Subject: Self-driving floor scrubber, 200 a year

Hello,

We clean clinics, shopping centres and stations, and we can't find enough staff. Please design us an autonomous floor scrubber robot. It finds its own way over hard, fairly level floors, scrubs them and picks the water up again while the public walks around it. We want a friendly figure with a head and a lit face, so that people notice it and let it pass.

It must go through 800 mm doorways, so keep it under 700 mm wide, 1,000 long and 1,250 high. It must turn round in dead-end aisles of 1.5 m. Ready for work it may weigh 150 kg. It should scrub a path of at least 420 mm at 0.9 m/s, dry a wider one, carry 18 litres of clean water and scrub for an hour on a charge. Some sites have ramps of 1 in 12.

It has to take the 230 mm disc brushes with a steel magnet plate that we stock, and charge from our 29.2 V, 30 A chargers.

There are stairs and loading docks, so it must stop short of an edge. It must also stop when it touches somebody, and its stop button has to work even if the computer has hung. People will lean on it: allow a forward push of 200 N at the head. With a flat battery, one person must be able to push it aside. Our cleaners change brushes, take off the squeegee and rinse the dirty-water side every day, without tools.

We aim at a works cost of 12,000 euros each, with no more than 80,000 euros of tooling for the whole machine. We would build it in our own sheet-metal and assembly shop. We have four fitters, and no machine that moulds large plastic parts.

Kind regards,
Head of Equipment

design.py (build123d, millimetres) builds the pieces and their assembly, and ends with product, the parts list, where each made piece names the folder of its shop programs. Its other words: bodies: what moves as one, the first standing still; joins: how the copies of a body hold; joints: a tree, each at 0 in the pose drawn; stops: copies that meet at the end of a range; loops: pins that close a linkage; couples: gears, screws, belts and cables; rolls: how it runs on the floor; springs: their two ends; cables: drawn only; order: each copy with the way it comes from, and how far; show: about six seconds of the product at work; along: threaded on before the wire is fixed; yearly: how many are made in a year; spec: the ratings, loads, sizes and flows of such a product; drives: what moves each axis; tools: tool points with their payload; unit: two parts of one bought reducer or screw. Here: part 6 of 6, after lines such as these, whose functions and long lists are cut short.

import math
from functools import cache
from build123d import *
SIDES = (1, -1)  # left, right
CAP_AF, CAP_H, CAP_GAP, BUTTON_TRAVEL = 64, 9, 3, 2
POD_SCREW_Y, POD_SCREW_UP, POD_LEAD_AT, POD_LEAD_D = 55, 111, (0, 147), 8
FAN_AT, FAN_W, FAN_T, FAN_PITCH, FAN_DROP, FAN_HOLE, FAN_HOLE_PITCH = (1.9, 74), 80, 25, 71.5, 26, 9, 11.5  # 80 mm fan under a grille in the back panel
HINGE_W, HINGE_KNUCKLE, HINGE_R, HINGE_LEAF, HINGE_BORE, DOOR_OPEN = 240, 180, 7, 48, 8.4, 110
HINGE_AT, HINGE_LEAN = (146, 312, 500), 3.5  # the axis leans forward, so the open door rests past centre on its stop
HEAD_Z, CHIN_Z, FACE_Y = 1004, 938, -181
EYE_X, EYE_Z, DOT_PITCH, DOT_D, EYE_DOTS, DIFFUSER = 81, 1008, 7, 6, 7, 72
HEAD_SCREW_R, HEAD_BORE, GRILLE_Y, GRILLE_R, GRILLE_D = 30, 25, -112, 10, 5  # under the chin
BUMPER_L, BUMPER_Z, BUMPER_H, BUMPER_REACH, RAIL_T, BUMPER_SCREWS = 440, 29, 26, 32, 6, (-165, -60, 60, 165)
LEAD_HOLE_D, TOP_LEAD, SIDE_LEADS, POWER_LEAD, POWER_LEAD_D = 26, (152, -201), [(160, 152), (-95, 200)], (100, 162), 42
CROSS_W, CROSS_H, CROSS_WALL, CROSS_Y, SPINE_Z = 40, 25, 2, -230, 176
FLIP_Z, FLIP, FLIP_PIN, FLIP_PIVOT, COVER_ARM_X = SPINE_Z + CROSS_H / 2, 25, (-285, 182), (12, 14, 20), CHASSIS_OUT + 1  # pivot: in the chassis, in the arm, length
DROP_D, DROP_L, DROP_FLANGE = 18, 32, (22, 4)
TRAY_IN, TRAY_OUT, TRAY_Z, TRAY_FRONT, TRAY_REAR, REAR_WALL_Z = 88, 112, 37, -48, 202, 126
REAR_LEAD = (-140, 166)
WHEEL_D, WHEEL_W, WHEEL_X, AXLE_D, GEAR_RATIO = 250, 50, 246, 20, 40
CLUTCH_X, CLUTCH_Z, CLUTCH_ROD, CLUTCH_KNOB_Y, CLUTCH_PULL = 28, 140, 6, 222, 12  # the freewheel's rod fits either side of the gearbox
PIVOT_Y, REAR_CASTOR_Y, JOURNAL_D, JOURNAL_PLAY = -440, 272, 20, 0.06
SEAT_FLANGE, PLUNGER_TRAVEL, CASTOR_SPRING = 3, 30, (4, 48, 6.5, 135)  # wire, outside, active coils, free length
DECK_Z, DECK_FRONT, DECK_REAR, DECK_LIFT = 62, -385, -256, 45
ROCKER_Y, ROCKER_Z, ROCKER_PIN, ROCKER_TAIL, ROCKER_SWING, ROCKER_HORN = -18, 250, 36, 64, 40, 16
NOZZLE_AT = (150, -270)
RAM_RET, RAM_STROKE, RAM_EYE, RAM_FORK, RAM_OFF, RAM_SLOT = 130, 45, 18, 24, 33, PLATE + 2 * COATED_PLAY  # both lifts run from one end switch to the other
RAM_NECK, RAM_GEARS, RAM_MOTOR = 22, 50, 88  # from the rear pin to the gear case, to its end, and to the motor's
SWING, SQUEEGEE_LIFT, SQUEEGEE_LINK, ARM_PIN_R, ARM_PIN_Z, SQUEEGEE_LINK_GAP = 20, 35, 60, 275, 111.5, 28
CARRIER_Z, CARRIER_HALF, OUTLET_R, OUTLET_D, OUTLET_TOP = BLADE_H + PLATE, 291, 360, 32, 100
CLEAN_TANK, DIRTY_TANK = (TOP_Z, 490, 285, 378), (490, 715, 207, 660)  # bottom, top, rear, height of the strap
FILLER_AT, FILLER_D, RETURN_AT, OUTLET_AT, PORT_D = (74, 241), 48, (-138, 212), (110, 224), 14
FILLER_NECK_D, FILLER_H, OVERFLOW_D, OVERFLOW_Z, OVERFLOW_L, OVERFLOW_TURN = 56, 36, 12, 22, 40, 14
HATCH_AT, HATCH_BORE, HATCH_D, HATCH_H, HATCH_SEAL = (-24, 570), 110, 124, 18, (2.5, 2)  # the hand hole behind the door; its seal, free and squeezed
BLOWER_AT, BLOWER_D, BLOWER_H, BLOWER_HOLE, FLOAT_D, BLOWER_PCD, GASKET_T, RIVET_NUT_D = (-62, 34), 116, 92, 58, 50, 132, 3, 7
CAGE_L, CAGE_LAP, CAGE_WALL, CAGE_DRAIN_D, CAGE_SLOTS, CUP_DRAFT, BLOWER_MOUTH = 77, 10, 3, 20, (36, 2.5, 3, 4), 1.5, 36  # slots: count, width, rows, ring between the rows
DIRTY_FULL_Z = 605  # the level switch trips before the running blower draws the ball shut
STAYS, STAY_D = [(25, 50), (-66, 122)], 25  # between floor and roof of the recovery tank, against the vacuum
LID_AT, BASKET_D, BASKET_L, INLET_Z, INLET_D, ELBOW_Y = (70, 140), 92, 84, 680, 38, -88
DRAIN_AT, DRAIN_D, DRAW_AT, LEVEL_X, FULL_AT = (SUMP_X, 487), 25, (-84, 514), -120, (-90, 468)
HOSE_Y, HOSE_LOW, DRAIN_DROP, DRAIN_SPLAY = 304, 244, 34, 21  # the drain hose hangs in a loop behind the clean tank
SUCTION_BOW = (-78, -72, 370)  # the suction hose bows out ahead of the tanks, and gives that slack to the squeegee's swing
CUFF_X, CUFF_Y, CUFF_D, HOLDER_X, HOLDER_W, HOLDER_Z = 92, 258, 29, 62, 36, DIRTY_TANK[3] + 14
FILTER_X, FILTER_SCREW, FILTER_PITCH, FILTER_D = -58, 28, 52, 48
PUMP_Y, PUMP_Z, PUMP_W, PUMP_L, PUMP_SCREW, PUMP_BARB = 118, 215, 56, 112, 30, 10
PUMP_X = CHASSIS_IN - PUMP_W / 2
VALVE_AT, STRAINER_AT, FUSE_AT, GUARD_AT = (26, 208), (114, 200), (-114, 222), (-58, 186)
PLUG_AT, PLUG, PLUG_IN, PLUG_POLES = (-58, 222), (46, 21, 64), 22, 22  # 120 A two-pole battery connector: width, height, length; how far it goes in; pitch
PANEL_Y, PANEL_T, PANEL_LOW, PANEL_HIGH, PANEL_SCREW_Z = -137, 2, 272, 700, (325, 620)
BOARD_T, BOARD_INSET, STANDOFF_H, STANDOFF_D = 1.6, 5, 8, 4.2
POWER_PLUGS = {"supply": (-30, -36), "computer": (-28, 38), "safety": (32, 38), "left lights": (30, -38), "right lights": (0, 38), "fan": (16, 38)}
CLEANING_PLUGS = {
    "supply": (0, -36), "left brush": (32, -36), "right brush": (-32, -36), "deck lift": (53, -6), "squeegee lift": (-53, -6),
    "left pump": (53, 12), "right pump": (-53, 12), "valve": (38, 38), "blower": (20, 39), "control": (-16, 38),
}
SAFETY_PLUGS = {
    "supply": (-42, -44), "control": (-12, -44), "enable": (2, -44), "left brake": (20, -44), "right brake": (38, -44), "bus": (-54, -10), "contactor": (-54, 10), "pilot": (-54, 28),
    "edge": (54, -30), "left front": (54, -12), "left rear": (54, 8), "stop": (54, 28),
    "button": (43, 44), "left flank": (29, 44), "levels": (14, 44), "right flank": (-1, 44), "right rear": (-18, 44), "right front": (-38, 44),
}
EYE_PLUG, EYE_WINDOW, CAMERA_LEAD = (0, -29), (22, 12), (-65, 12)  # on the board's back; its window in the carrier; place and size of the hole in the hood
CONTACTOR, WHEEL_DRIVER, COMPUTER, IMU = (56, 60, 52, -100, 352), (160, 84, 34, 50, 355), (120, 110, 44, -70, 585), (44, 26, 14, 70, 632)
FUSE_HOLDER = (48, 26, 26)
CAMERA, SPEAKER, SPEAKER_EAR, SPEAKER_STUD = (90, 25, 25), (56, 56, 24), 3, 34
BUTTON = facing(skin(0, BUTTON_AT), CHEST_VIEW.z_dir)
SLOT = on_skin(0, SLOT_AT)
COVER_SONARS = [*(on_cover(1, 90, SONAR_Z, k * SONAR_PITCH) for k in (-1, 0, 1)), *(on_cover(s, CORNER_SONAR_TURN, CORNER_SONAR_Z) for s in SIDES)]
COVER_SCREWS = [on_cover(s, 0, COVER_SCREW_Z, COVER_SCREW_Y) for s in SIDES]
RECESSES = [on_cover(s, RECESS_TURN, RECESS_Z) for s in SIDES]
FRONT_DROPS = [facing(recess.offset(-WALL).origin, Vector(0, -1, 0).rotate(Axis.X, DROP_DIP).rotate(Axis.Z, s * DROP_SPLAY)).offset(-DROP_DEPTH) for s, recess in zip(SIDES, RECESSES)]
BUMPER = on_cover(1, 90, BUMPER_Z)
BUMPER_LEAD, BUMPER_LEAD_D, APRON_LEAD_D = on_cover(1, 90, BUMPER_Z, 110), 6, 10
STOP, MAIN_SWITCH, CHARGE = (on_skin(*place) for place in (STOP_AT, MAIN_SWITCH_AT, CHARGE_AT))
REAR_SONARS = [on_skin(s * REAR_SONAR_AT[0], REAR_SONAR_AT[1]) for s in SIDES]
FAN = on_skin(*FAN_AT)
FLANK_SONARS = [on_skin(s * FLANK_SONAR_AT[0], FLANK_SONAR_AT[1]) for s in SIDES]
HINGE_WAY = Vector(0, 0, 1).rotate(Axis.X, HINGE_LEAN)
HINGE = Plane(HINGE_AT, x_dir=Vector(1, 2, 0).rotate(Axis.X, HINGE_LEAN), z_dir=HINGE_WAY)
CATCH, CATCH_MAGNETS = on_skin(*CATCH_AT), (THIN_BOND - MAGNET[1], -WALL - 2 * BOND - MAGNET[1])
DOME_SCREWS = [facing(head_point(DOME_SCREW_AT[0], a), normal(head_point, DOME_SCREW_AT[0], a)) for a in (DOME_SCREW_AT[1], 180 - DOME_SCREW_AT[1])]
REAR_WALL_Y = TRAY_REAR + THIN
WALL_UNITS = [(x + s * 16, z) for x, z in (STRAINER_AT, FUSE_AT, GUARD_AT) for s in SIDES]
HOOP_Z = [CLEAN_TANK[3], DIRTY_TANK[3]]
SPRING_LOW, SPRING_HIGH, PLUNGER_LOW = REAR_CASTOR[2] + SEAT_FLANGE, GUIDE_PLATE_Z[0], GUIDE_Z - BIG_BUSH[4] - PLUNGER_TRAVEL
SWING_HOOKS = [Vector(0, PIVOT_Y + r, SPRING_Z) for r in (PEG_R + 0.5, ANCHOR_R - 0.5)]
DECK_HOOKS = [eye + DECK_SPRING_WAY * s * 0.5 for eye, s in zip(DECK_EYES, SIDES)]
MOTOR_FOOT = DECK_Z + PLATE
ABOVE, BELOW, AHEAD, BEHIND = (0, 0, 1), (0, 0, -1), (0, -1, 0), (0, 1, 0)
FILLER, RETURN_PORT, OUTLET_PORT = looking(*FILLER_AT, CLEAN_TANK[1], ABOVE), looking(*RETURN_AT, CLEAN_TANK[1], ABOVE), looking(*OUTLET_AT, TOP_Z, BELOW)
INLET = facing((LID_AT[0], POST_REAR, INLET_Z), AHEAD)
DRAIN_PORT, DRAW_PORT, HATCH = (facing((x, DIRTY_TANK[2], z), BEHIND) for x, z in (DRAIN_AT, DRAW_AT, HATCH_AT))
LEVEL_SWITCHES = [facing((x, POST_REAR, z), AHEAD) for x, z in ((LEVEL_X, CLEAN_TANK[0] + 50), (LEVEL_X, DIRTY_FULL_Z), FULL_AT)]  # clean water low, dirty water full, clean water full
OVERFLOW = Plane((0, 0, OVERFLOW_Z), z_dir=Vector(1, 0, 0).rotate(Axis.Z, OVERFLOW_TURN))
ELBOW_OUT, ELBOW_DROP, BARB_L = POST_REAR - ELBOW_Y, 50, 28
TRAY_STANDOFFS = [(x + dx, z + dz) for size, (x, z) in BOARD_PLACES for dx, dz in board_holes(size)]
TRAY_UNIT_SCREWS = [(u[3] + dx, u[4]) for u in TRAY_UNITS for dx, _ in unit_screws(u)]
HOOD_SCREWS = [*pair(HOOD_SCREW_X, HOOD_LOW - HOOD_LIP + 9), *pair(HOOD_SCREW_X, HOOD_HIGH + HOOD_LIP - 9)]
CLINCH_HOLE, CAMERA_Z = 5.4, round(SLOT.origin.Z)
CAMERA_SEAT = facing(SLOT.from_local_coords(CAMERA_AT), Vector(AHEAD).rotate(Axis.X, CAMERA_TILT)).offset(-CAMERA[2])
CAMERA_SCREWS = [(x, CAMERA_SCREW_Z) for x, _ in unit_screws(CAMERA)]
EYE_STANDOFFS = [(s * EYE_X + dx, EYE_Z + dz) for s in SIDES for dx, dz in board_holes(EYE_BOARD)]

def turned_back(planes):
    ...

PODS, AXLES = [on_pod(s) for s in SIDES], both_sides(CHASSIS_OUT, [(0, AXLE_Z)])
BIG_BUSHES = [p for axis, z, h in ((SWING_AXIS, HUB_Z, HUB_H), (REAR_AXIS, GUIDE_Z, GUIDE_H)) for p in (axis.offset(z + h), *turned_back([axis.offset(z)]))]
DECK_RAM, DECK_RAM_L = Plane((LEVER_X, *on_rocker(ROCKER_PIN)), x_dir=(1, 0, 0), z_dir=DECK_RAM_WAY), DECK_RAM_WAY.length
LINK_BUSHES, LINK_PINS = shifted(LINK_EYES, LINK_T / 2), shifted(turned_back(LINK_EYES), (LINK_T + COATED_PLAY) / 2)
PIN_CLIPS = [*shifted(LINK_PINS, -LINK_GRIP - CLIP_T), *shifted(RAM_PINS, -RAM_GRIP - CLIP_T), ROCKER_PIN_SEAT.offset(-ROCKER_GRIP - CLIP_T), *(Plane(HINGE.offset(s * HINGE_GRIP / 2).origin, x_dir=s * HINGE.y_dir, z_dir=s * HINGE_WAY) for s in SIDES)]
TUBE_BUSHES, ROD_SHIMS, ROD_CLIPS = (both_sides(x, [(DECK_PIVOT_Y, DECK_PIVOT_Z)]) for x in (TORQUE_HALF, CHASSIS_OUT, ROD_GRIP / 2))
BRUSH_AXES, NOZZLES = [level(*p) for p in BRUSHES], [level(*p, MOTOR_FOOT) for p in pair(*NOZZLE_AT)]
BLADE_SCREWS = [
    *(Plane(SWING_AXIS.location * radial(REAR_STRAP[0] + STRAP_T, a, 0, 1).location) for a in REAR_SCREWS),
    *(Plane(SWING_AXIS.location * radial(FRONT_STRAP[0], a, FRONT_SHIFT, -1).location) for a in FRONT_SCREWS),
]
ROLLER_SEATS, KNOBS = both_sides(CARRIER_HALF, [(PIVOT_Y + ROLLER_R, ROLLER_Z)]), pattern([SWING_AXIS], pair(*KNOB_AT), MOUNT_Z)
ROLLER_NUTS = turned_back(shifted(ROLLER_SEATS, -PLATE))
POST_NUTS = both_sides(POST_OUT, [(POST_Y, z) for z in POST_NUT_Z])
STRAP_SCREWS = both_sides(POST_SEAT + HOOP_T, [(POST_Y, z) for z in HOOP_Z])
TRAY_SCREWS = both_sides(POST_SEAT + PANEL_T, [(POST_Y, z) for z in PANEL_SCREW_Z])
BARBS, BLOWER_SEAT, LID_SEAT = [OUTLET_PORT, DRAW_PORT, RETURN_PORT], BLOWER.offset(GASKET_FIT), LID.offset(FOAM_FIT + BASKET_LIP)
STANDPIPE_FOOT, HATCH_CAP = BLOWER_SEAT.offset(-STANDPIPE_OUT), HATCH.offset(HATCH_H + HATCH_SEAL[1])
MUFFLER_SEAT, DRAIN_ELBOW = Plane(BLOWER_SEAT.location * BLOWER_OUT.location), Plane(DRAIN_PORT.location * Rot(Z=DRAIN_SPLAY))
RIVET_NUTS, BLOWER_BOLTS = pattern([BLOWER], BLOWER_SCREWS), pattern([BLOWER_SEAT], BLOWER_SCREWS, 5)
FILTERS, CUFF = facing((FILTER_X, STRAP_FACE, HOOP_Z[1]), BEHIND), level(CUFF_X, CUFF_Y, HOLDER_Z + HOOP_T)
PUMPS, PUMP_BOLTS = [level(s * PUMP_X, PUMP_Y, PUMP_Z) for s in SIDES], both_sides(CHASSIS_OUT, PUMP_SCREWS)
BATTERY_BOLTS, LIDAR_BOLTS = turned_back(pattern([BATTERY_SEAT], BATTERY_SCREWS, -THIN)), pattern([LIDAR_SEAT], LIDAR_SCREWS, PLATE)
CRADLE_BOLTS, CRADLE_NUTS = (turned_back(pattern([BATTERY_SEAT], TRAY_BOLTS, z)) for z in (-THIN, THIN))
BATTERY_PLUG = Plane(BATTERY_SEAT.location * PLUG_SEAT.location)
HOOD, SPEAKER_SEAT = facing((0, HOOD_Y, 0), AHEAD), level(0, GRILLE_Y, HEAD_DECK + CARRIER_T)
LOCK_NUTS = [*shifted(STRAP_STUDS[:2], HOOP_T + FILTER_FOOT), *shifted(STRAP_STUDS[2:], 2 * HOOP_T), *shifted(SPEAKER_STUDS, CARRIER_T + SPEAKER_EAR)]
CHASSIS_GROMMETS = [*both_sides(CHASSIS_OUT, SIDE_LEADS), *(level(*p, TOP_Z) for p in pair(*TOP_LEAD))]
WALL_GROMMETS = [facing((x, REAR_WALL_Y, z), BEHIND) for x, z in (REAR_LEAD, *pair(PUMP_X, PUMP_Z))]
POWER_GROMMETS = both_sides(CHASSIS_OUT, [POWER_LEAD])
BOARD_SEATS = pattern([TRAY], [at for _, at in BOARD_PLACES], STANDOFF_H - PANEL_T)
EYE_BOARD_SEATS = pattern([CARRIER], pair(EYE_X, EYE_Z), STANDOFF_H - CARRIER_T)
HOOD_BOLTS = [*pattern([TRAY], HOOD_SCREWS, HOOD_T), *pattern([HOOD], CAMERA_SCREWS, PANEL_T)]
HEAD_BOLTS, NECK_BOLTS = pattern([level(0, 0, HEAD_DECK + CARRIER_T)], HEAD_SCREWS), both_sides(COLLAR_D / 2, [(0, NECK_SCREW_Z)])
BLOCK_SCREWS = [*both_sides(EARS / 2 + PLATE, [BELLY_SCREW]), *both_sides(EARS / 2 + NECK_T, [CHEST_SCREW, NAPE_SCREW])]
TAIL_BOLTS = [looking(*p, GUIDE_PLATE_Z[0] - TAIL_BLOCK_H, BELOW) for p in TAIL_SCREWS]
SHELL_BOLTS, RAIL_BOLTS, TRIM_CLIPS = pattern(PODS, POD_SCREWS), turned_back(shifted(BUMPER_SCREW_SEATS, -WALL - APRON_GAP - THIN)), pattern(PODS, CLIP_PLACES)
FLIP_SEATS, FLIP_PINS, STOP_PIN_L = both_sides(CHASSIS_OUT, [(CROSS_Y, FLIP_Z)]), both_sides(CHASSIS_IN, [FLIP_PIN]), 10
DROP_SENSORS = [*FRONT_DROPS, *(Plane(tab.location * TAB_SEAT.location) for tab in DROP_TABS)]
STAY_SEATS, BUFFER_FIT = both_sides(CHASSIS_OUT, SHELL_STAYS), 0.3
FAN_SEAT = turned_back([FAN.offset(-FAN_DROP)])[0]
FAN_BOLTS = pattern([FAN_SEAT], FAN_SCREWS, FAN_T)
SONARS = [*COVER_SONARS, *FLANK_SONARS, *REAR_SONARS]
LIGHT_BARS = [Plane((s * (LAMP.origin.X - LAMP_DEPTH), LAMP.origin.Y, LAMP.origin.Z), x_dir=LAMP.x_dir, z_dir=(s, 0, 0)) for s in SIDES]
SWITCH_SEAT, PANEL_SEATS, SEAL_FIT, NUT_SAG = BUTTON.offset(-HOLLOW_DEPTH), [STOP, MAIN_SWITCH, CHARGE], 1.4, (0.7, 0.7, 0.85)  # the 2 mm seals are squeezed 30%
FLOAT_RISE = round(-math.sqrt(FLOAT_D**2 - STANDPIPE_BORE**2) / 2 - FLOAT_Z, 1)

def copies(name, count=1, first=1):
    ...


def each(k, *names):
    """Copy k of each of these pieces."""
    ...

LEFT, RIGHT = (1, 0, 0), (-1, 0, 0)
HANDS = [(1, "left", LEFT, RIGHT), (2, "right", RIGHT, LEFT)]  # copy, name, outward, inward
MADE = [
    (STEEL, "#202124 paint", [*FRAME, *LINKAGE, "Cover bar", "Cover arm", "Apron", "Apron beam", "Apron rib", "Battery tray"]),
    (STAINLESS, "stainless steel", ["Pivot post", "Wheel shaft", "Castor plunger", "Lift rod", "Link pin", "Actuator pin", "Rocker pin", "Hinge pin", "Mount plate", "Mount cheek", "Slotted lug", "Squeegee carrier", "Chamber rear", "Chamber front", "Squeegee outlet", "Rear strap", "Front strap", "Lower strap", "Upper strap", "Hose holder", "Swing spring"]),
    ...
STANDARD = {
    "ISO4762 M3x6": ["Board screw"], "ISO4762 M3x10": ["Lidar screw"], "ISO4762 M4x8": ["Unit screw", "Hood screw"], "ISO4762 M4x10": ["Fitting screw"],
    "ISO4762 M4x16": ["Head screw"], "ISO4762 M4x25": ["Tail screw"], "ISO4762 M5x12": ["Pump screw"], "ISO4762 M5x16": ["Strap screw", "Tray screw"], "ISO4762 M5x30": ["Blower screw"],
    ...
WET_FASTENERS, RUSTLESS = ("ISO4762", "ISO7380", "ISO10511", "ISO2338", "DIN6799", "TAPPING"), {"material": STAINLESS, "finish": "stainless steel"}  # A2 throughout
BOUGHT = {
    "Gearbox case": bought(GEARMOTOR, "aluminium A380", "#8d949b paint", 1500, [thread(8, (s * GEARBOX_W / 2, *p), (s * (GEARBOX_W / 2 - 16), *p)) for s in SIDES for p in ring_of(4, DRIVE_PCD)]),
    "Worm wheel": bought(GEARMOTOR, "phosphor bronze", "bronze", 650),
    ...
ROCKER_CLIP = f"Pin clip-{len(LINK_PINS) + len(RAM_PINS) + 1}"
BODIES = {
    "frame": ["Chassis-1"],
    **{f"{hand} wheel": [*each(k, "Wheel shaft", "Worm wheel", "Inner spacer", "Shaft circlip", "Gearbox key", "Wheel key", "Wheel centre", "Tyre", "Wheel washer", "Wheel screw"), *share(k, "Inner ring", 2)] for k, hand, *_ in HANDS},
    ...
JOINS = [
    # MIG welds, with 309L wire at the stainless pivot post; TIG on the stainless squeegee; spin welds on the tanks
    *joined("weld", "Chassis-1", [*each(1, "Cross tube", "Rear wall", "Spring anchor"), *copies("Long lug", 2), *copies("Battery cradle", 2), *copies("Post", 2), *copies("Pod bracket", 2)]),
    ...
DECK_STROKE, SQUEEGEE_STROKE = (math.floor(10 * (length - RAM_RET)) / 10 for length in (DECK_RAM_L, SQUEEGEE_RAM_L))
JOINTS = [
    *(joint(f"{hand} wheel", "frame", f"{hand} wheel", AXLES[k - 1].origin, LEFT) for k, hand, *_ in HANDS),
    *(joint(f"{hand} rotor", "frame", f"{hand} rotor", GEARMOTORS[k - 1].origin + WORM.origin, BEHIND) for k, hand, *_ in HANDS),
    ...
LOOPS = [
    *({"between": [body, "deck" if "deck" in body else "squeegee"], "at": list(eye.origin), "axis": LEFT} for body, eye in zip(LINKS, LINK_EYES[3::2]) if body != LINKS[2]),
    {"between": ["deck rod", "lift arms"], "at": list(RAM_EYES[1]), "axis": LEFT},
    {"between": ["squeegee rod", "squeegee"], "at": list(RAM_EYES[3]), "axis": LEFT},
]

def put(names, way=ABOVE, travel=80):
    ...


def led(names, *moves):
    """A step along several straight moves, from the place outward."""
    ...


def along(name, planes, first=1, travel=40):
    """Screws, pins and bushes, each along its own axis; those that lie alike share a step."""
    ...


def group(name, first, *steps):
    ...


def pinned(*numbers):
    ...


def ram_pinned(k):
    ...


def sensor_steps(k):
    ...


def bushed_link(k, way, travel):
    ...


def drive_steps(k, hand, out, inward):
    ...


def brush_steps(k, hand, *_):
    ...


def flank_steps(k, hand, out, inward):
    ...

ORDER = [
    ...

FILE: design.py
    group("lift", "Torque tube-1", put("Lift lever-1", LEFT), put("Lift arm-1", LEFT), put("Lift arm-2", RIGHT), *along("Tube bush", TUBE_BUSHES), *along("Link bush", LINK_BUSHES[:2])),
    group("arm", "Swing hub-1", put("Arm cheek-1", LEFT), put("Arm cheek-2", RIGHT), put(each(1, "Peg plate", "Mast cap"), travel=140), put("Arm tie-1", BELOW), put("Spring peg-2"), put("Short lug-1", BEHIND), *along("Big bush", BIG_BUSHES[:2])),
    group("mount", "Mount plate-1", put([*copies("Mount cheek", 2), *each(1, "Slotted lug", "Squeegee outlet")]), put("Outlet gasket-1", BELOW)),
    # fittings of the chassis, and the rear castor
    *along("Post nut", POST_NUTS), *along("Chassis grommet", CHASSIS_GROMMETS, travel=12), *along("Power grommet", POWER_GROMMETS, travel=12), *along("Wall grommet", WALL_GROMMETS),
    *sensor_steps(3), *sensor_steps(4), *along("Shell buffer", STAY_SEATS), put(each(1, "Strainer", "Main fuse"), BEHIND, 150), led("Charge guard-1", (0, 6, 0), (0, 0, -200)), put("Solenoid valve-1", BELOW, 200),
    put(copies("Fitting screw", 2), LEFT), *(led(f"Fitting screw-{k}", (0, -20, 0), (-x / 2 if abs(x) < TRAY_IN else x / 4, 0, 0), (0, 0, -220)) for k, (x, _) in enumerate(WALL_UNITS, 3)),
    put(copies("Pump", 2), BELOW, 220), *along("Pump screw", PUMP_BOLTS), put("Lidar-1", AHEAD, 100), *along("Lidar screw", LIDAR_BOLTS),
    led("Big bush-3", (0, 0, 18), (0, 100, 0)), put("Big bush-4", BELOW),
    group("strut", "Castor plunger-1", put("Spring seat-1", BELOW), put(each(1, "Rear castor head", "Rear castor fork", "Rear castor wheel"), BELOW), put("Castor spring-1", travel=150)),
    put("@strut", BELOW, 160), led("Shaft circlip-3", (0, 0, 10), (0, 100, 0)),
    # deck lift, drives and swing arm
    put("Deck rocker-1", BELOW, 220), put("Rocker pin-1", RIGHT, 30), put(ROCKER_CLIP, BELOW, 14), put(each(1, "Actuator housing", "Actuator rod"), AHEAD, 200), *ram_pinned(1), put("Deck spring-1", RIGHT, 60),
    put("@lift", BELOW, 200), put("Lift rod-1", LEFT, 420), *along("Rod shim", ROD_SHIMS), put(copies("Rod clip", 2), BELOW, 30), *ram_pinned(2),
    *bushed_link(0, BELOW, 100), *bushed_link(1, BELOW, 100), *pinned(3, 5),
    *(step for hand in HANDS for step in drive_steps(*hand)),
    put("@arm", BELOW, 250), put("Hub spacer-1", BELOW), put(each(1, "Front castor head", "Front castor fork", "Front castor wheel"), BELOW), put("Swing spring-1", LEFT),
    led(each(2, "Actuator housing", "Actuator rod"), (0, 22, 0), (0, 0, -250)), *ram_pinned(3), put("@mount", BELOW, 120), *ram_pinned(4),
    *(step for k, way in zip((2, 3, 4, 5), (LEFT, LEFT, RIGHT, RIGHT)) for step in bushed_link(k, way, 30)), *pinned(*range(7, 15)),
    # brush deck and squeegee
    group("deck", "Deck-1", put(copies("Nozzle", 2)), put(copies("Nozzle nut", 2), BELOW), *(step for hand in HANDS for step in brush_steps(*hand))), put("@deck", BELOW, 150), *pinned(1, 2, 4, 6),
    group(
        "squeegee", "Squeegee carrier-1", put(copies("Knob stud", 2), BELOW), put("Chamber rear-1", BELOW), put("Chamber front-1", BELOW), put(copies("Stud washer", 2)), put(copies("End seal", 2), BELOW),
        put(each(1, "Rear blade", "Front blade"), BELOW), put(each(1, "Rear strap", "Front strap"), BELOW), *along("Blade screw", BLADE_SCREWS, travel=15),
        *along("Squeegee wheel", ROLLER_SEATS), *along("Shoulder screw", ROLLER_SEATS), *along("Roller nut", ROLLER_NUTS, travel=15),
    ),
    put("@squeegee", BELOW, 120), *(led(f"Star knob-{k}", (0, 0, 14), (s * 50, -32, 0), (s * 180, 0, 0)) for k, s in enumerate(SIDES, 1)),
    put("@front frame", AHEAD, 300), *(put(each(k, "Pivot body", "Pivot shaft"), out) for k, _, out, _ in HANDS), *along("Stop pin", FLIP_PINS),
    # battery and water
    group("battery", "Battery tray-1", put("Battery-1"), *along("Battery screw", BATTERY_BOLTS)), put("@battery", BELOW, 240), *along("Cradle screw", CRADLE_BOLTS), put("Battery plug-1", BEHIND, 120),
    group(
        "recovery tank", "Recovery tank-1", put(["Tank barb-2", "Drain barb-1", "Hatch neck-1"], BEHIND), put("Inlet elbow-1", AHEAD, 160), put("Level switch-2", AHEAD), *along("Tank nut", RIVET_NUTS), put(copies("Tank stay", len(STAYS)), travel=230),
        put(copies("Blower spacer", 3)), group("blower", "Blower-1", put("Standpipe-1", BELOW), put("Blower gasket-1", BELOW)), put("@blower"), *along("Blower screw", BLOWER_BOLTS), put("Muffler-1", BEHIND), put("Exhaust duct-1", BEHIND),
        group("basket", "Debris basket-1", put("Basket gasket-1", BELOW, 110)), put("@basket", travel=110), group("lid", "Tank lid-1", put("Lid seal-1", BELOW)), put("@lid"),
        group("float", "Float cage-1", put("Float ball-1", travel=100)), led("@float", (0, 0, HATCH_AT[1] - STANDPIPE_FOOT.origin.Z + (CAGE_L - CAGE_LAP) / 2), (HATCH_AT[0] + 2 - BLOWER_AT[0], 0, 0), (0, 300, 0)),
        put("Hatch seal-1", BEHIND), put("Hatch cap-1", BEHIND),
    ),
    group("tanks", "Clean tank-1", put("Tank barb-1", BELOW), put(["Level switch-1", "Level switch-3"], AHEAD), put(["Tank barb-3", "Filler neck-1"]), put("Filler cap-1"), put("@recovery tank", travel=120)),
    put("@tanks", BEHIND, 450), group("lower strap", "Lower strap-1", put("Strap pad-1", RIGHT), put("Strap pad-2", LEFT)), put("@lower strap", BEHIND, 400),
    group("strap", "Upper strap-1", put([*copies("Filter stud", 2), *copies("Short stud", 2)], AHEAD), put("Strap pad-3", RIGHT), put("Strap pad-4", LEFT)), put("@strap", BEHIND, 400), *along("Strap screw", STRAP_SCREWS),
    put("Filter set-1", BEHIND), put("Hose holder-1", BEHIND), *along("Lock nut", LOCK_NUTS[:4]), put("Drain cuff-1", BEHIND),
    # electrics
    group(
        "electronics", "Electronics tray-1", put([*copies("Standoff", len(TRAY_STANDOFFS)), *copies("Clinch nut", len(HOOD_SCREWS)), *copies("Hood pin", 2)], BEHIND, 120),
        put(each(1, "Contactor", "Wheel driver", "Computer", "Inertial unit", "Blower fuse", "Cleaning fuse"), AHEAD), put(copies("Unit screw", len(TRAY_UNIT_SCREWS)), BEHIND, 120),
        put(each(1, "Power board", "Cleaning board", "Safety board"), AHEAD), put(copies("Board screw", len(TRAY_STANDOFFS)), AHEAD),
        group("hood", "Splash hood-1", put(copies("Clinch nut", len(CAMERA_SCREWS), len(HOOD_SCREWS) + 1), BEHIND), put("Hood grommet-1", AHEAD)), put("@hood", AHEAD),
        group("camera", "Camera bracket-1", put("Depth camera-1", CAMERA_SEAT.z_dir), put(copies("Unit screw", 2, len(TRAY_UNIT_SCREWS) + 1), -CAMERA_SEAT.z_dir)), put("@camera", AHEAD), *along("Hood screw", HOOD_BOLTS),
    ),
    led("@electronics", (0, -29, 0), (0, 0, 30), (0, -400, 0)), *along("Tray screw", TRAY_SCREWS),
    # covers and head
    group(
        "chest", "Chest panel-1", put(each(1, "Belly block", "Chest block"), BEHIND, 150), put("Button bezel-1", BUTTON.z_dir), put("Slot frame-1", SLOT.z_dir), put("Slot window-1", -SLOT.z_dir),
        put(each(1, "Switch body", "Switch plunger"), BUTTON.z_dir), put("Switch nut-1", -BUTTON.z_dir), put("Button cap-1", BUTTON.z_dir),
    ),
    put("@chest", AHEAD, 400),

    group(
        "back", "Back panel-1", put("Nape block-1", BELOW, 40), put("Tail block-1", AHEAD), put("Door fork-1", BEHIND),
        put("Fan shroud-1", FAN_SEAT.z_dir, 40), put("Fan-1", FAN_SEAT.z_dir, 40), *along("Fan screw", FAN_BOLTS),
        group("catch", "Catch block-1", put("Magnet-8", CATCH.z_dir)), put("@catch", -CATCH.z_dir, 40),
        *along("Panel seal", PANEL_SEATS), put(each(1, "Stop body", "Stop head"), STOP.z_dir), put("Main switch-1", MAIN_SWITCH.z_dir), put("Charge socket-1", CHARGE.z_dir), *along("Panel nut", turned_back(PANEL_SEATS), travel=60),
        *along("Sonar grommet", REAR_SONARS, len(SONARS) - 1), *along("Sonar", REAR_SONARS, len(SONARS) - 1),
        group("door", "Rear door-1", put(each(1, "Door leaf", "Door grip"), BEHIND), put("Magnet-7", -CATCH.z_dir)), put("@door", Vector(BEHIND).rotate(Axis.X, HINGE_LEAN), 150), put("Hinge pin-1", HINGE_WAY, 260), put(copies("Pin clip", 2, len(PIN_CLIPS) - 1), HINGE.x_dir, 14),
    ),
    put("@back", BEHIND, 400), *along("Block screw", BLOCK_SCREWS), *along("Tail screw", TAIL_BOLTS),
    *(step for hand in HANDS for step in flank_steps(*hand)), put("Neck collar-1"),
    group(
        "head", "Head spigot-1", put("Head chin-1"), put("Head plate-1", travel=120),
        group(
            "eyes", "Eye carrier-1", put(copies("Standoff", len(EYE_STANDOFFS), len(TRAY_STANDOFFS) + 1), BEHIND), put(copies("Short stud", 2, 3), BELOW), put("Speaker-1"), put(copies("Lock nut", 2, 5)),
            put(copies("Eye board", 2), AHEAD), put(copies("Board screw", len(EYE_STANDOFFS), len(TRAY_STANDOFFS) + 1), AHEAD),
        ),
        put("@eyes", travel=120), *along("Head screw", HEAD_BOLTS),
    ),
    put("@head"), *along("Neck screw", NECK_BOLTS),
    group("face", "Visor rim-1", put("Visor-1", BEHIND), put(copies("Eye lens", 2), BEHIND), put(copies("Eye window", 2), AHEAD)),
    group("dome", "Head dome-1", put("Left dome block-1", RIGHT), put("Right dome block-1", LEFT), put("@face", AHEAD)), put("@dome", travel=140), *along("Dome screw", DOME_SCREWS),
    group(
        "front cover", "Front cover-1", *(led(f"{hand.title()} sensor bezel-1", RECESSES[k - 1].z_dir * 6, FRONT_DROPS[k - 1].z_dir * 40) for k, hand, *_ in HANDS),
        *sensor_steps(1), *sensor_steps(2), *along("Sonar grommet", COVER_SONARS), *along("Sonar", COVER_SONARS),
    ),
    put("@front cover", AHEAD, 300), *along("Cover screw", COVER_SCREWS),
    put("Bumper rail-1", BUMPER.z_dir), *along("Rail screw", RAIL_BOLTS, travel=20), put("Safety edge-1", BUMPER.z_dir), *(put(each(k, "Brush"), BELOW, 40) for k in (1, 2)),
]

BEND = 3.3  # least radius of a cable, in diameters
RED, BLUE, GREY, HOSE = "#b3261e rubber", "#2a62c8 rubber", "#6b6e73 rubber", "#cfd6dc plastic"


def cable(d, *route, finish="black rubber"):
    """A cable along straight runs with round bends; a body's name holds for the points after it."""
    body, corners = "frame", []
    for item in route:
        if isinstance(item, str):
            body = item
        else:
            corners.append((body, Vector(item)))
    ways = [(b - a).normalized() for (_, a), (_, b) in zip(corners, corners[1:])]
    through = [(*corners[0], ways[0])]
    for (body, corner), before, after in zip(corners[1:], ways, ways[1:]):
        reach = BEND * d * math.tan(math.radians(before.get_angle(after)) / 2)
        through += [(body, corner - before * reach, before), (body, corner + after * reach, after)]
    return {"d": d, "finish": finish, "through": [[body, list(point), list(way)] for body, point, way in (*through, (*corners[-1], ways[-1]))]}


def socket(k, plugs):
    def lead(name, lane, x=None, z=None):
        """Out of a socket to a lane in front of the boards, across to a riser."""
        start = BOARD_SEATS[k].from_local_coords((*plugs[name], BOARD_T))
        return [start, (start.X, lane, start.Z), *([(x, lane, start.Z)] if x else []), *([(x, lane, z)] if z else [])]

    return lead


power, cleaning, safety = (socket(k, plugs) for k, plugs in enumerate((POWER_PLUGS, CLEANING_PLUGS, SAFETY_PLUGS)))


def duct(s, x, z, y, drop):
    """Back along the tank's side, and down outside the chassis."""
    return [(s * x, -105, z), (s * x, y, z), (s * x, y, drop)]


def behind(plane, depth, x=0, y=0):
    return plane.from_local_coords((x, y, -depth))


def neck(x, y, lane, z):
    """From the computer up the right riser and through the neck."""
    return [(-130, lane, z), (-148, lane, z), (-148, lane, 712), (x, -62, 745), (x, -62, 804 - y), (x, y, 804 - y)]


def to_front(s, top, x):
    """Down through the chassis, and forward under the cross tube, close to the axis about which the front module tips."""
    lane = SPINE_Z - 5
    return [(s * top[0], top[1], 290), (s * top[0], top[1], 228), (s * x, TOP_LEAD[1], 204), (s * x, TOP_LEAD[1], lane), (s * x, -262, lane), "front module", (s * (x + 14), -310, 192), (s * (x + 14), -400, 188)]


def corner(x, y, top_y):
    """Up the right rear corner of the tanks."""
    return [(x, y, 500), (-166, top_y, 620), (-160, top_y - 10, 780)]


def to_rear(s, z):
    """Back along the tank's side, and down behind the chassis."""
    return [(s * 182, -105, z), (s * 182, 244, z), (s * 182, 244, 190)]


BRUSH_LEAD, SWING_LEAD = [(138, -202, 164), (134, -238, 162)], [(0, -408, 124), (0, -153, 124), (0, -153, 204)]  # the latter inside the swing arm and its mast
STUD_Y, FUSE_FACE, PLUG_FACE = PANEL_Y - CONTACTOR[2] + 4, REAR_WALL_Y + FUSE_HOLDER[2], BATTERY_PLUG.offset(PLUG[2] - PLUG_IN).origin.Y
PLUS_X, MINUS_X = (PLUG_AT[0] - s * PLUG_POLES / 2 for s in SIDES)
SPOUT = Plane(FILLER.location * OVERFLOW.location).offset(OVERFLOW_L)
FILTER_END, FILTER_PORT_Z = FILTER_X - 1.5 * FILTER_PITCH, HOOP_Z[1] + 56

# Rails:
#   battery, 25.6 V, 60 Ah: its plug, 80 A fuse, then the main switch; 16 mm2 up to the wheel driver. Plug and fuse lie under the chassis' roof, switch and charge socket above all water
#   charge, 29.2 V, 30 A, 6 mm2: socket, ideal diode and 40 A fuse, then the main fuse's outer side; the socket is dead without a charger
#   motors, 25.6 V, behind the contactor: wheel driver 2 x 12 A (30 A peak); blower 21 A and cleaning board 22 A, each behind its own 30 A breaker on 2 x 4 mm2
#   logic, ahead of the contactor, 5 A on the power board: 12 V 3 A computer and lidar, 12 V 1.2 A lights and fan, 25.6 V 2 A safety board, which makes its own 5 V
# Nothing under the hood is changed after an overload: the two breakers and the boards' polymer fuses reset when the main switch has been off. The main fuse is reached through the door.
# The stop has two wired channels, and either halts the robot without the controller:
#   A: first contact of the stop button, pilot contact of the charge socket, contactor coil. B: second contact, safety edge, both brakes and the wheel driver's safe torque off.
#   The safety board reads both channels and the contactor's mirror contact, and doesn't start again if they disagree.
#   To back off what it has met, the controller bridges the edge, never the stop button; a timer on the board ends that after 2 s, and the pressed edge keeps the driver's forward enable off.
# Wheel motors and encoders: wheel driver, on the CAN bus. Brakes, contactor coil and the driver's enable: switches on the safety board.
# Brush motors (7 A each), pumps and valve: switches on the cleaning board. Actuators (3 A each): its two bridges; in is lifted and out is at work, each on an end switch. A self-resetting fuse in each actuator ends a stall.
# Blower: its own driver, speed from the cleaning board; it blows out through the door. The fan runs with the lights' rail, whenever the main switch is on.
# Four drop sensors, nine sonars, level switches and chest button: each has its own core and its own input on the safety board.
#   At 1 m/s the robot stops in 0.3 m, and the front drop sensors see the floor 0.38 m ahead of the castor. In reverse, at 0.2 m/s, it stops in 0.03 m, and the rear ones see 0.08 m behind that castor.
# Lidar, camera, inertial unit, eyes and speaker: ports of the computer.
# A lead to a motor, sensor or board is one sheathed cable with all its cores; plugs, lugs, cable ties and hose clips are left off
CABLES = [
    cable(8, (PLUS_X, PLUG_FACE, PLUG_AT[1]), (PLUS_X, 266, PLUG_AT[1]), (-122, 266, PLUG_AT[1]), (-122, FUSE_FACE, PLUG_AT[1]), finish=RED),  # battery plug to fuse
    cable(8, (-102, 218, 209), (-102, 218, 180), (-162, 258, 186), *corner(-162, 258, 170), behind(MAIN_SWITCH, 68, 4), behind(MAIN_SWITCH, 38, 4), finish=RED),  # fuse to main switch
    cable(8, behind(MAIN_SWITCH, 38, -5), behind(MAIN_SWITCH, 78, -5), (-146, 104, 790), (-166, -40, 770), (-176, -116, 690), (-176, -150, 420), (-170, STUD_Y, 352), (-112, STUD_Y, 352), finish=RED),  # to the contactor
    cable(8, (-88, STUD_Y, 352), (-30, -164, 352), finish=RED),  # contactor to wheel driver
    cable(8, (MINUS_X, PLUG_FACE, PLUG_AT[1]), (MINUS_X, 277, PLUG_AT[1]), (-132, 277, PLUG_AT[1]), (-132, FUSE_FACE, PLUG_AT[1])),  # minus to its link
    cable(8, (-132, 226, 209), (REAR_LEAD[0], 226, REAR_LEAD[1]), (REAR_LEAD[0], 92, REAR_LEAD[1]), (-209, 92, REAR_LEAD[1]), (-217, 92, 303), (-217, -110, 303), (-196, -168, 328), (-30, -166, 328)),  # and on to the wheel driver
    cable(6, behind(CHARGE, 28, 4), behind(CHARGE, 56, 4), *corner(-155, 267, 184)[::-1], (-155, 267, 200), (-70, 262, 186), (-70, FUSE_FACE, GUARD_AT[1]), finish=RED),  # charge plus to its guard
    cable(6, (-82, 212, 192), (-94, 212, 209), finish=RED),  # guard to fuse
    cable(6, behind(CHARGE, 28, -4), behind(CHARGE, 56, -4), *corner(-148, 273, 194)[::-1], (-148, 273, 240), (-132, FUSE_FACE, 232)),  # charge minus
    cable(3, *safety("pilot", -188, -142, 690), (-126, -100, 748), (-140, -20, 756), (-150, 100, 770), behind(CHARGE, 50, 0, 7), behind(CHARGE, 28, 0, 6), finish="#f2c500 rubber"),
    cable(3, *power("fan", -182, 152, 690), (118, -100, 752), (110, 60, 800), behind(FAN, FAN_DROP + FAN_T / 2, 0, 70), behind(FAN, FAN_DROP + FAN_T / 2, 0, FAN_W / 2)),
    cable(5, (-109, STUD_Y, 355), (-100, STUD_Y, 424), power("supply", 0)[0], finish=RED),  # logic plus
    cable(5, (-20, -164, 397), (-20, -164, 414), (-96, -164, 420), power("supply", 0)[0] + Vector(5, 0, 0)),  # logic minus
    cable(8, (-91, STUD_Y, 355), (-82, -192, 398), (-74, -163, 398), finish=RED),  # contactor to cleaning fuse
    cable(8, (-82, -156, 398), (-86, -156, 398), finish=RED),  # and on to the blower's
    cable(8, (-30, -152, 390), (-34, -152, 392)),  # minus to the fuse holders' links
    cable(10, (-42, -163, 402), (-10, -186, 412), (56, -186, 424), cleaning("supply", 0)[0]),  # cleaning board
    cable(10, (-134, -155, 398), (-188, -200, 398), (-172, -197, 560), (-160, -150, 730), (-80, -66, 734), (-80, -66, 800), (-74, -2, 800)),  # blower
    cable(3, *cleaning("blower", -158, 147, 716), (-48, -50, 752), (-48, -50, 796), (-48, -1, 796), finish=GREY),
    cable(5, *power("computer", -164), (-98, -164, 530)),
    cable(5, *power("safety", -164), *safety("supply", -164)[::-1]),
    cable(3, *safety("control", -172), *cleaning("control", -172)[::-1], finish=GREY),
    cable(4, (-10, -160, 557), *safety("bus", -160)[::-1], finish=BLUE),
    cable(4, safety("bus", 0)[0] + Vector(0, 0, -4), (16, -180, 549), (0, -180, 500), (0, -160, 430), (0, -160, 397), finish=BLUE),  # on to the wheel driver
    cable(3, *safety("enable", -196), (106, -196, 505), (106, -196, 420), (106, -164, 397), finish="#f2c500 rubber"),  # safe torque off
    cable(4, *safety("contactor", -199, -12, 376), (-66, -176, 376), (-86, -162, 360), finish=GREY),
    cable(4, (-10, -144, IMU[4]), (48, -144, IMU[4]), finish=BLUE),  # inertial unit
    cable(4, (CAMERA_LEAD[0], -175, CAMERA_Z), (CAMERA_LEAD[0], -240, CAMERA_Z), behind(CAMERA_SEAT, -CAMERA[2] / 2, -CAMERA[0] / 2), finish=BLUE),
    cable(5, (-130, -160, 545), (-150, -160, 545), (-150, -160, 380), (-155, -194, 300), (-155, -196, 246), (-80, -198, 250), (-34, -198, 252), finish=BLUE),  # lidar
    *(cable(9, (50 + s * 80, -156, 322), (s * 205, -156, 322), *duct(s, 205, 290, 106, 150), (s * 142, 106, 150), (s * 142, 106, 118)) for s in SIDES),  # wheel motors
    *(cable(4, (50 + s * 80, -146, 317 + 16 * (s > 0)), (s * 176, -152, 317 + 16 * (s > 0)), *duct(s, 200, 279, 166, 150), (s * 152, 166, 150), (s * 152, 186, 135), (s * 152, 186, 107), finish=BLUE) for s in SIDES),  # encoders
    *(cable(4, *safety(f"{hand} brake", lane, s * 165, 330), *duct(s, 212, 279, 159, 146), (s * 160, 159, 146), (s * 160, 159, 112), finish=GREY) for s, hand, lane in ((1, "left", -170), (-1, "right", -198))),
    *(cable(4, *cleaning(f"{hand} pump", -178, s * 174, 330), *duct(s, 222, 279, 155, 157), (s * 166, 155, 157), (s * 166, 155, 191)) for s, hand in ((1, "left"), (-1, "right"))),
    cable(4, *cleaning("valve", -186, 180, 300), (208, -140, 271), (208, 148, 271), (208, 152, 152), (180, 152, 151), (184, 118, 181), (184, 52, 181), (184, 32, 188)),
    *(
        cable(6, *cleaning(f"{hand} brush", -195, s * 147, 300), (s * 147, -201, 250), *((s * x, y, z) for x, y, z in BRUSH_LEAD), "deck", (s * 128, -242, 88), (s * 126, -282, 88))
        for s, hand in ((1, "left"), (-1, "right"))
    ),
    cable(5, *cleaning("deck lift", -186, 159, 330), (151, -194, 290), (148, -194, 238), "deck actuator", (138, -150, 232), DECK_RAM.from_local_coords((-RAM_OFF, 0, RAM_MOTOR))),
    cable(5, *cleaning("squeegee lift", -188, -163, 330), (-151, -207, 290), (-151, -207, 208), (-48, -200, 208), (-48, -200, 168), (-48, -408, 166), (0, -408, 166), "swing arm", *SWING_LEAD, "squeegee actuator", (0, -136, 204)),
    cable(5, *safety("stop", -170, 158, 726), (120, -100, 740), (34, -30, 780), (0, 70, 805), behind(STOP, 75), behind(STOP, 45), finish="#f2c500 rubber"),
    cable(4, *safety("button", -172, 144, 714), behind(SWITCH_SEAT, 25, 8), finish=GREY),
    cable(3, *safety("levels", -158, 151, 708), (LEVEL_X, -110, 708), (LEVEL_X, -110, LEVEL_SWITCHES[1].origin.Z), LEVEL_SWITCHES[1].offset(12).origin, finish=GREY),
    cable(3, behind(LEVEL_SWITCHES[1], -10, 0, -4), (LEVEL_X, -64, DIRTY_FULL_Z - 35), (LEVEL_X, -64, 360), behind(LEVEL_SWITCHES[0], -10, 0, 4), finish=GREY),
    cable(3, *safety("levels", -155, 143, 704), (LEVEL_X - 6, -116, 704), (LEVEL_X, -116, LEVEL_SWITCHES[0].origin.Z), LEVEL_SWITCHES[0].offset(12).origin, finish=GREY),  # closes the loop of the two switches
    cable(3, *safety("levels", -161, 146, 712), (FULL_AT[0], -104, 712), (FULL_AT[0], -104, FULL_AT[1]), LEVEL_SWITCHES[2].offset(12).origin, finish=GREY),  # clean tank full
    cable(3, behind(LEVEL_SWITCHES[2], -10, 0, -4), (FULL_AT[0], -66, 430), (LEVEL_X + 8, -66, 350), behind(LEVEL_SWITCHES[0], -10, 4, 4), finish=GREY),  # and on to the switches' common core
    cable(4, *safety("edge", -162, 171, 340), *to_front(1, (151, -207), 160), (150, -446, 110), behind(BUMPER_LEAD, 40), behind(BUMPER_LEAD, -RAIL_T), finish="#f2c500 rubber"),
    *(cable(3, *safety(f"{hand} flank", lane, s * 180), (s * 180, -130, 520), (s * 186, 80, 520), behind(FLANK_SONARS[s < 0], 12, -s * 8), finish=GREY) for s, hand, lane in ((1, "left", -164), (-1, "right", -192))),
    # one cable a side to the front module, which drops a core at each sonar and at the drop sensor; likewise to the rear
    *(cable(5, *safety(f"{hand} front", lane, s * riser, 350), *to_front(s, (153, -201), 154), behind(COVER_SONARS[3 + (s < 0)], 40), behind(COVER_SONARS[3 + (s < 0)], 14), finish=GREY) for s, hand, lane, riser in ((1, "left", -190, 168), (-1, "right", -194, 143))),
    *(cable(3, "front module", behind(COVER_SONARS[3 + (s < 0)], 12, 0, -8), behind(DROP_SENSORS[s < 0], DROP_L - 4, 0, DROP_D / 2), finish=GREY) for s in SIDES),
    *(cable(4, "front module", behind(COVER_SONARS[3 + (s < 0)], 12, -s * 8), (s * 205, -462, 124), behind(COVER_SONARS[1 + s], 12, s * 8), finish=GREY) for s in SIDES),
    cable(3, "front module", behind(COVER_SONARS[2], 12, -8), behind(COVER_SONARS[1], 12, 8), finish=GREY),
    *(cable(4, *safety(f"{hand} rear", lane, s * 162, 420), *to_rear(s, 410), behind(DROP_SENSORS[2 + (s < 0)], DROP_L + 17), behind(DROP_SENSORS[2 + (s < 0)], DROP_L), finish=GREY) for s, hand, lane in ((1, "left", -182), (-1, "right", -199))),
    *(cable(3, behind(DROP_SENSORS[2 + (s < 0)], DROP_L - 4, s * DROP_D / 2), (s * 152, 226, CLUTCH_Z + 28), behind(REAR_SONARS[s < 0], 40), behind(REAR_SONARS[s < 0], 14), finish=GREY) for s in SIDES),
    *(cable(3, *power(f"{hand} lights", lane, s * 177, 640), (s * 186, -90, 742), (s * 186, 40, 746), behind(LIGHT_BARS[s < 0], 4, -30)) for s, hand, lane in ((1, "left", -190), (-1, "right", -166))),
    *(cable(3, behind(LIGHT_BARS[s < 0], 4, -20), (s * 184, 52, 746), (s * 184, 52, 450), behind(PODS[s < 0], 40, *POD_LEAD_AT), behind(PODS[s < 0], 0, *POD_LEAD_AT)) for s in SIDES),
    *(cable(4, *neck(s * 7, 0, -158 + s * 6, 618 + s * 6), (s * 7, 0, 979), (s * EYE_X, -110, 979), behind(EYE_BOARD_SEATS[s < 0], 0, *EYE_PLUG), finish=GREY) for s in SIDES),
    cable(4, *neck(0, 6, -170, 604), (0, 6, 990), (0, GRILLE_Y, 990), SPEAKER_SEAT.offset(SPEAKER[2]).origin),  # speaker
    # hoses: suction, 32 mm bore; drain, 25 mm bore and 0.7 m long with its cuff, which swings out of the door to the floor; clean water; and the way back through the filters
    cable(38, "squeegee", (0, PIVOT_Y + OUTLET_R, OUTLET_TOP), (0, -80, 112), (0, -72, 158), "frame", SUCTION_BOW, (70, ELBOW_Y, 542), (70, ELBOW_Y, INLET_Z - ELBOW_DROP - BARB_L), finish="#3a3a3c rubber"),
    cable(30, behind(DRAIN_ELBOW, DIRTY_TANK[2] - HOSE_Y, 0, -DRAIN_DROP - BARB_L), (-152, HOSE_Y, HOSE_LOW), (CUFF_X, HOSE_Y, HOSE_LOW), (CUFF_X, HOSE_Y, 520), (CUFF_X, CUFF_Y, 600), CUFF.offset(-40).origin, finish="#3a3a3c rubber"),
    cable(16, SPOUT.origin, SPOUT.offset(55).origin, (160, 264, 260), (150, 260, 96), finish=HOSE),  # overflow
    cable(8, OUTLET_PORT.offset(18).origin, (*OUTLET_AT, 217), finish=HOSE),
    cable(8, (138, 232, 208), (168, 232, PUMP_Z), (PUMP_X, 184, PUMP_Z), finish=HOSE),
    cable(8, (PUMP_X, 52, PUMP_Z), (168, 39, PUMP_Z), finish=HOSE),
    cable(6, (181, 13, 191), (181, -60, 188), (181, -104, 162), (152, -146, 164), (152, -240, 164), "deck", (*NOZZLE_AT, 112), (*NOZZLE_AT, MOTOR_FOOT + 16), finish=HOSE),
    cable(6, (150, 16, 200), (150, -4, 184), (148, -70, 182), (143, -140, 164), (143, -222, 171), (-148, -222, 171), (-152, -256, 160), "deck", (-NOZZLE_AT[0], NOZZLE_AT[1], 112), (-NOZZLE_AT[0], NOZZLE_AT[1], MOTOR_FOOT + 16), finish=HOSE),
    cable(8, DRAW_PORT.offset(18).origin, (DRAW_AT[0], 256, DRAW_AT[1]), (-140, 256, 560), (-168, 236, FILTER_PORT_Z), (FILTER_END, 244, FILTER_PORT_Z), finish=HOSE),
    cable(8, (FILTER_END, 220, FILTER_PORT_Z), (-166, 214, FILTER_PORT_Z), (-170, 228, 570), (-175, 243, 500), (-175, 246, PUMP_Z), (-PUMP_X, 184, PUMP_Z), finish=HOSE),
    cable(8, (-PUMP_X, 52, PUMP_Z), (-PUMP_X + 4, -95, 200), (-209, -95, 200), (-236, -95, 330), (-180, 110, 500), (-168, 166, 556), (*RETURN_AT, 556), RETURN_PORT.offset(18).origin, finish=HOSE),
]

product = {
    "name": "Autonomous floor scrubber robot",
    "yearly": 200,
    "pieces": {
        **{name: {"folder": name.lower().replace(" ", "_"), "material": material, "finish": finish} for material, finish, names in MADE for name in names},
        **{name: {"bought": size, **(RUSTLESS if size.startswith(WET_FASTENERS) else {})} for size, names in STANDARD.items() for name in names},
        **BOUGHT,
    },
    "bodies": BODIES,
    "joins": JOINS,
    "joints": JOINTS,
    "loops": LOOPS,
    "couples": [{"follows": f"{hand} rotor", "drive": f"{hand} wheel", "ratio": GEAR_RATIO, "between": each(k, "Wheel rotor", "Worm wheel"), "unit": True} for k, hand, *_ in HANDS],
    "stops": [
        *({"joint": "squeegee swing", "at": -s * SWING, "between": each(k, "Arm cheek", "Swing stop")} for k, s in enumerate(SIDES, 1)),
        {"joint": "suspension", "at": PLUNGER_TRAVEL, "between": ["Spring seat-1", "Big bush-4"]},
        {"joint": "suspension", "at": 0, "between": ["Shaft circlip-3", "Big bush-3"]},
        *({"joint": "deck float", "at": at, "between": each(1, "Deck rocker", "Chassis")} for at in (0, ROCKER_SWING)),
        {"joint": "float", "at": 0, "between": each(1, "Float ball", "Float cage")},
        {"joint": "float", "at": FLOAT_RISE, "between": each(1, "Float ball", "Standpipe")},
        {"joint": "door", "at": DOOR_OPEN, "between": each(1, "Door leaf", "Door fork")},
        {"joint": "front flip", "at": 0, "between": each(1, "Cover arm", "Bump stop")},
        {"joint": "front flip", "at": FLIP, "between": each(1, "Cover arm", "Stop pin")},
    ],
    "springs": [
        {"copy": "Castor spring-1", "from": ["plunger", [0, REAR_CASTOR_Y, SPRING_LOW]], "to": ["frame", [0, REAR_CASTOR_Y, SPRING_HIGH]]},
        {"copy": "Swing spring-1", "from": ["swing arm", list(SWING_HOOKS[0])], "to": ["frame", list(SWING_HOOKS[1])]},
        {"copy": "Deck spring-1", "from": ["rocker", list(DECK_HOOKS[0])], "to": ["frame", list(DECK_HOOKS[1])]},
    ],
    "rolls": {"along": AHEAD, "wheels": [["left wheel", "Tyre-1"], ["right wheel", "Tyre-2"], ["front roll", "Front castor wheel-1"], ["rear roll", "Rear castor wheel-1"]]},
    "drives": [
        *({"joint": f"{hand} wheel", "by": each(k, "Wheel motor", "Wheel rotor"), "rated": 26, "peak": 52, "speed": 450, "brake": True} for k, hand, *_ in HANDS),
        *({"joint": f"{hand} brush", "by": each(k, "Brush motor", "Brush shaft"), "rated": 4.5, "peak": 9, "speed": 1620} for k, hand, *_ in HANDS),
        *({"joint": name, "by": each(k, "Actuator housing", "Actuator rod"), "rated": 750, "peak": 750, "speed": 10, "brake": True} for k, name in ((1, "deck lift"), (2, "squeegee lift"))),
    ],
    "tools": [{"on": "Clean tank-1", "at": [0, 120, HOOP_Z[0]], "payload_kg": 21}],

    "cables": CABLES,
    "order": ORDER,
    "show": [
        {"move": {"deck lift": DECK_STROKE, "deck float": 0, "squeegee lift": SQUEEGEE_STROKE, "button": BUTTON_TRAVEL}, "seconds": 1},
        {"move": {"deck lift": 0, "deck float": 0, "squeegee lift": 0, "button": 0, "left brush": 360, "right brush": -360}, "seconds": 1},
        {"move": {"deck lift": DECK_STROKE - RAM_STROKE, "deck float": ROCKER_SWING / 2, "left brush": 720, "right brush": -720}, "seconds": 0.5},
        {"move": {"roll": 350, "left brush": 1800, "right brush": -1800, "squeegee swing": 14}, "seconds": 1.2, "steady": True},
        {"move": {"roll": 700, "left brush": 2880, "right brush": -2880, "squeegee swing": -14}, "seconds": 1.2, "steady": True},
        {"move": {"deck lift": 0, "deck float": 0, "left brush": 3240, "right brush": -3240}, "seconds": 0.5},
        {"move": {"deck lift": DECK_STROKE, "deck float": 0, "squeegee lift": SQUEEGEE_STROKE, "squeegee swing": 0, "left brush": 3600, "right brush": -3600}, "seconds": 1},
    ],
    "spec": {
        "grams": 100000,
        "size": [900, 620, 1100],
        "volts": 25.6,
        "watts": 1200,
        "loads": [
            {"on": "Head spigot-1", "newtons": 200, "way": AHEAD, "at": [0, 0, CHIN_Z]},
            {"on": "Deck-1", "newtons": 250, "way": ABOVE, "at": list(BRUSH_AXES[0].offset(DECK_Z).origin.project_to_plane(Plane.YZ))},
        ],
        "flows": [  # the float shuts the blower's mouth when the recovery tank is full
            {"of": "air", "bar": 0.17, "in": list(INLET.origin), "out": list(BLOWER_SEAT.offset(10).origin), "open": {"float": 0}, "shut": {"float": FLOAT_RISE}, "bore": 25},
        ],
    },
}
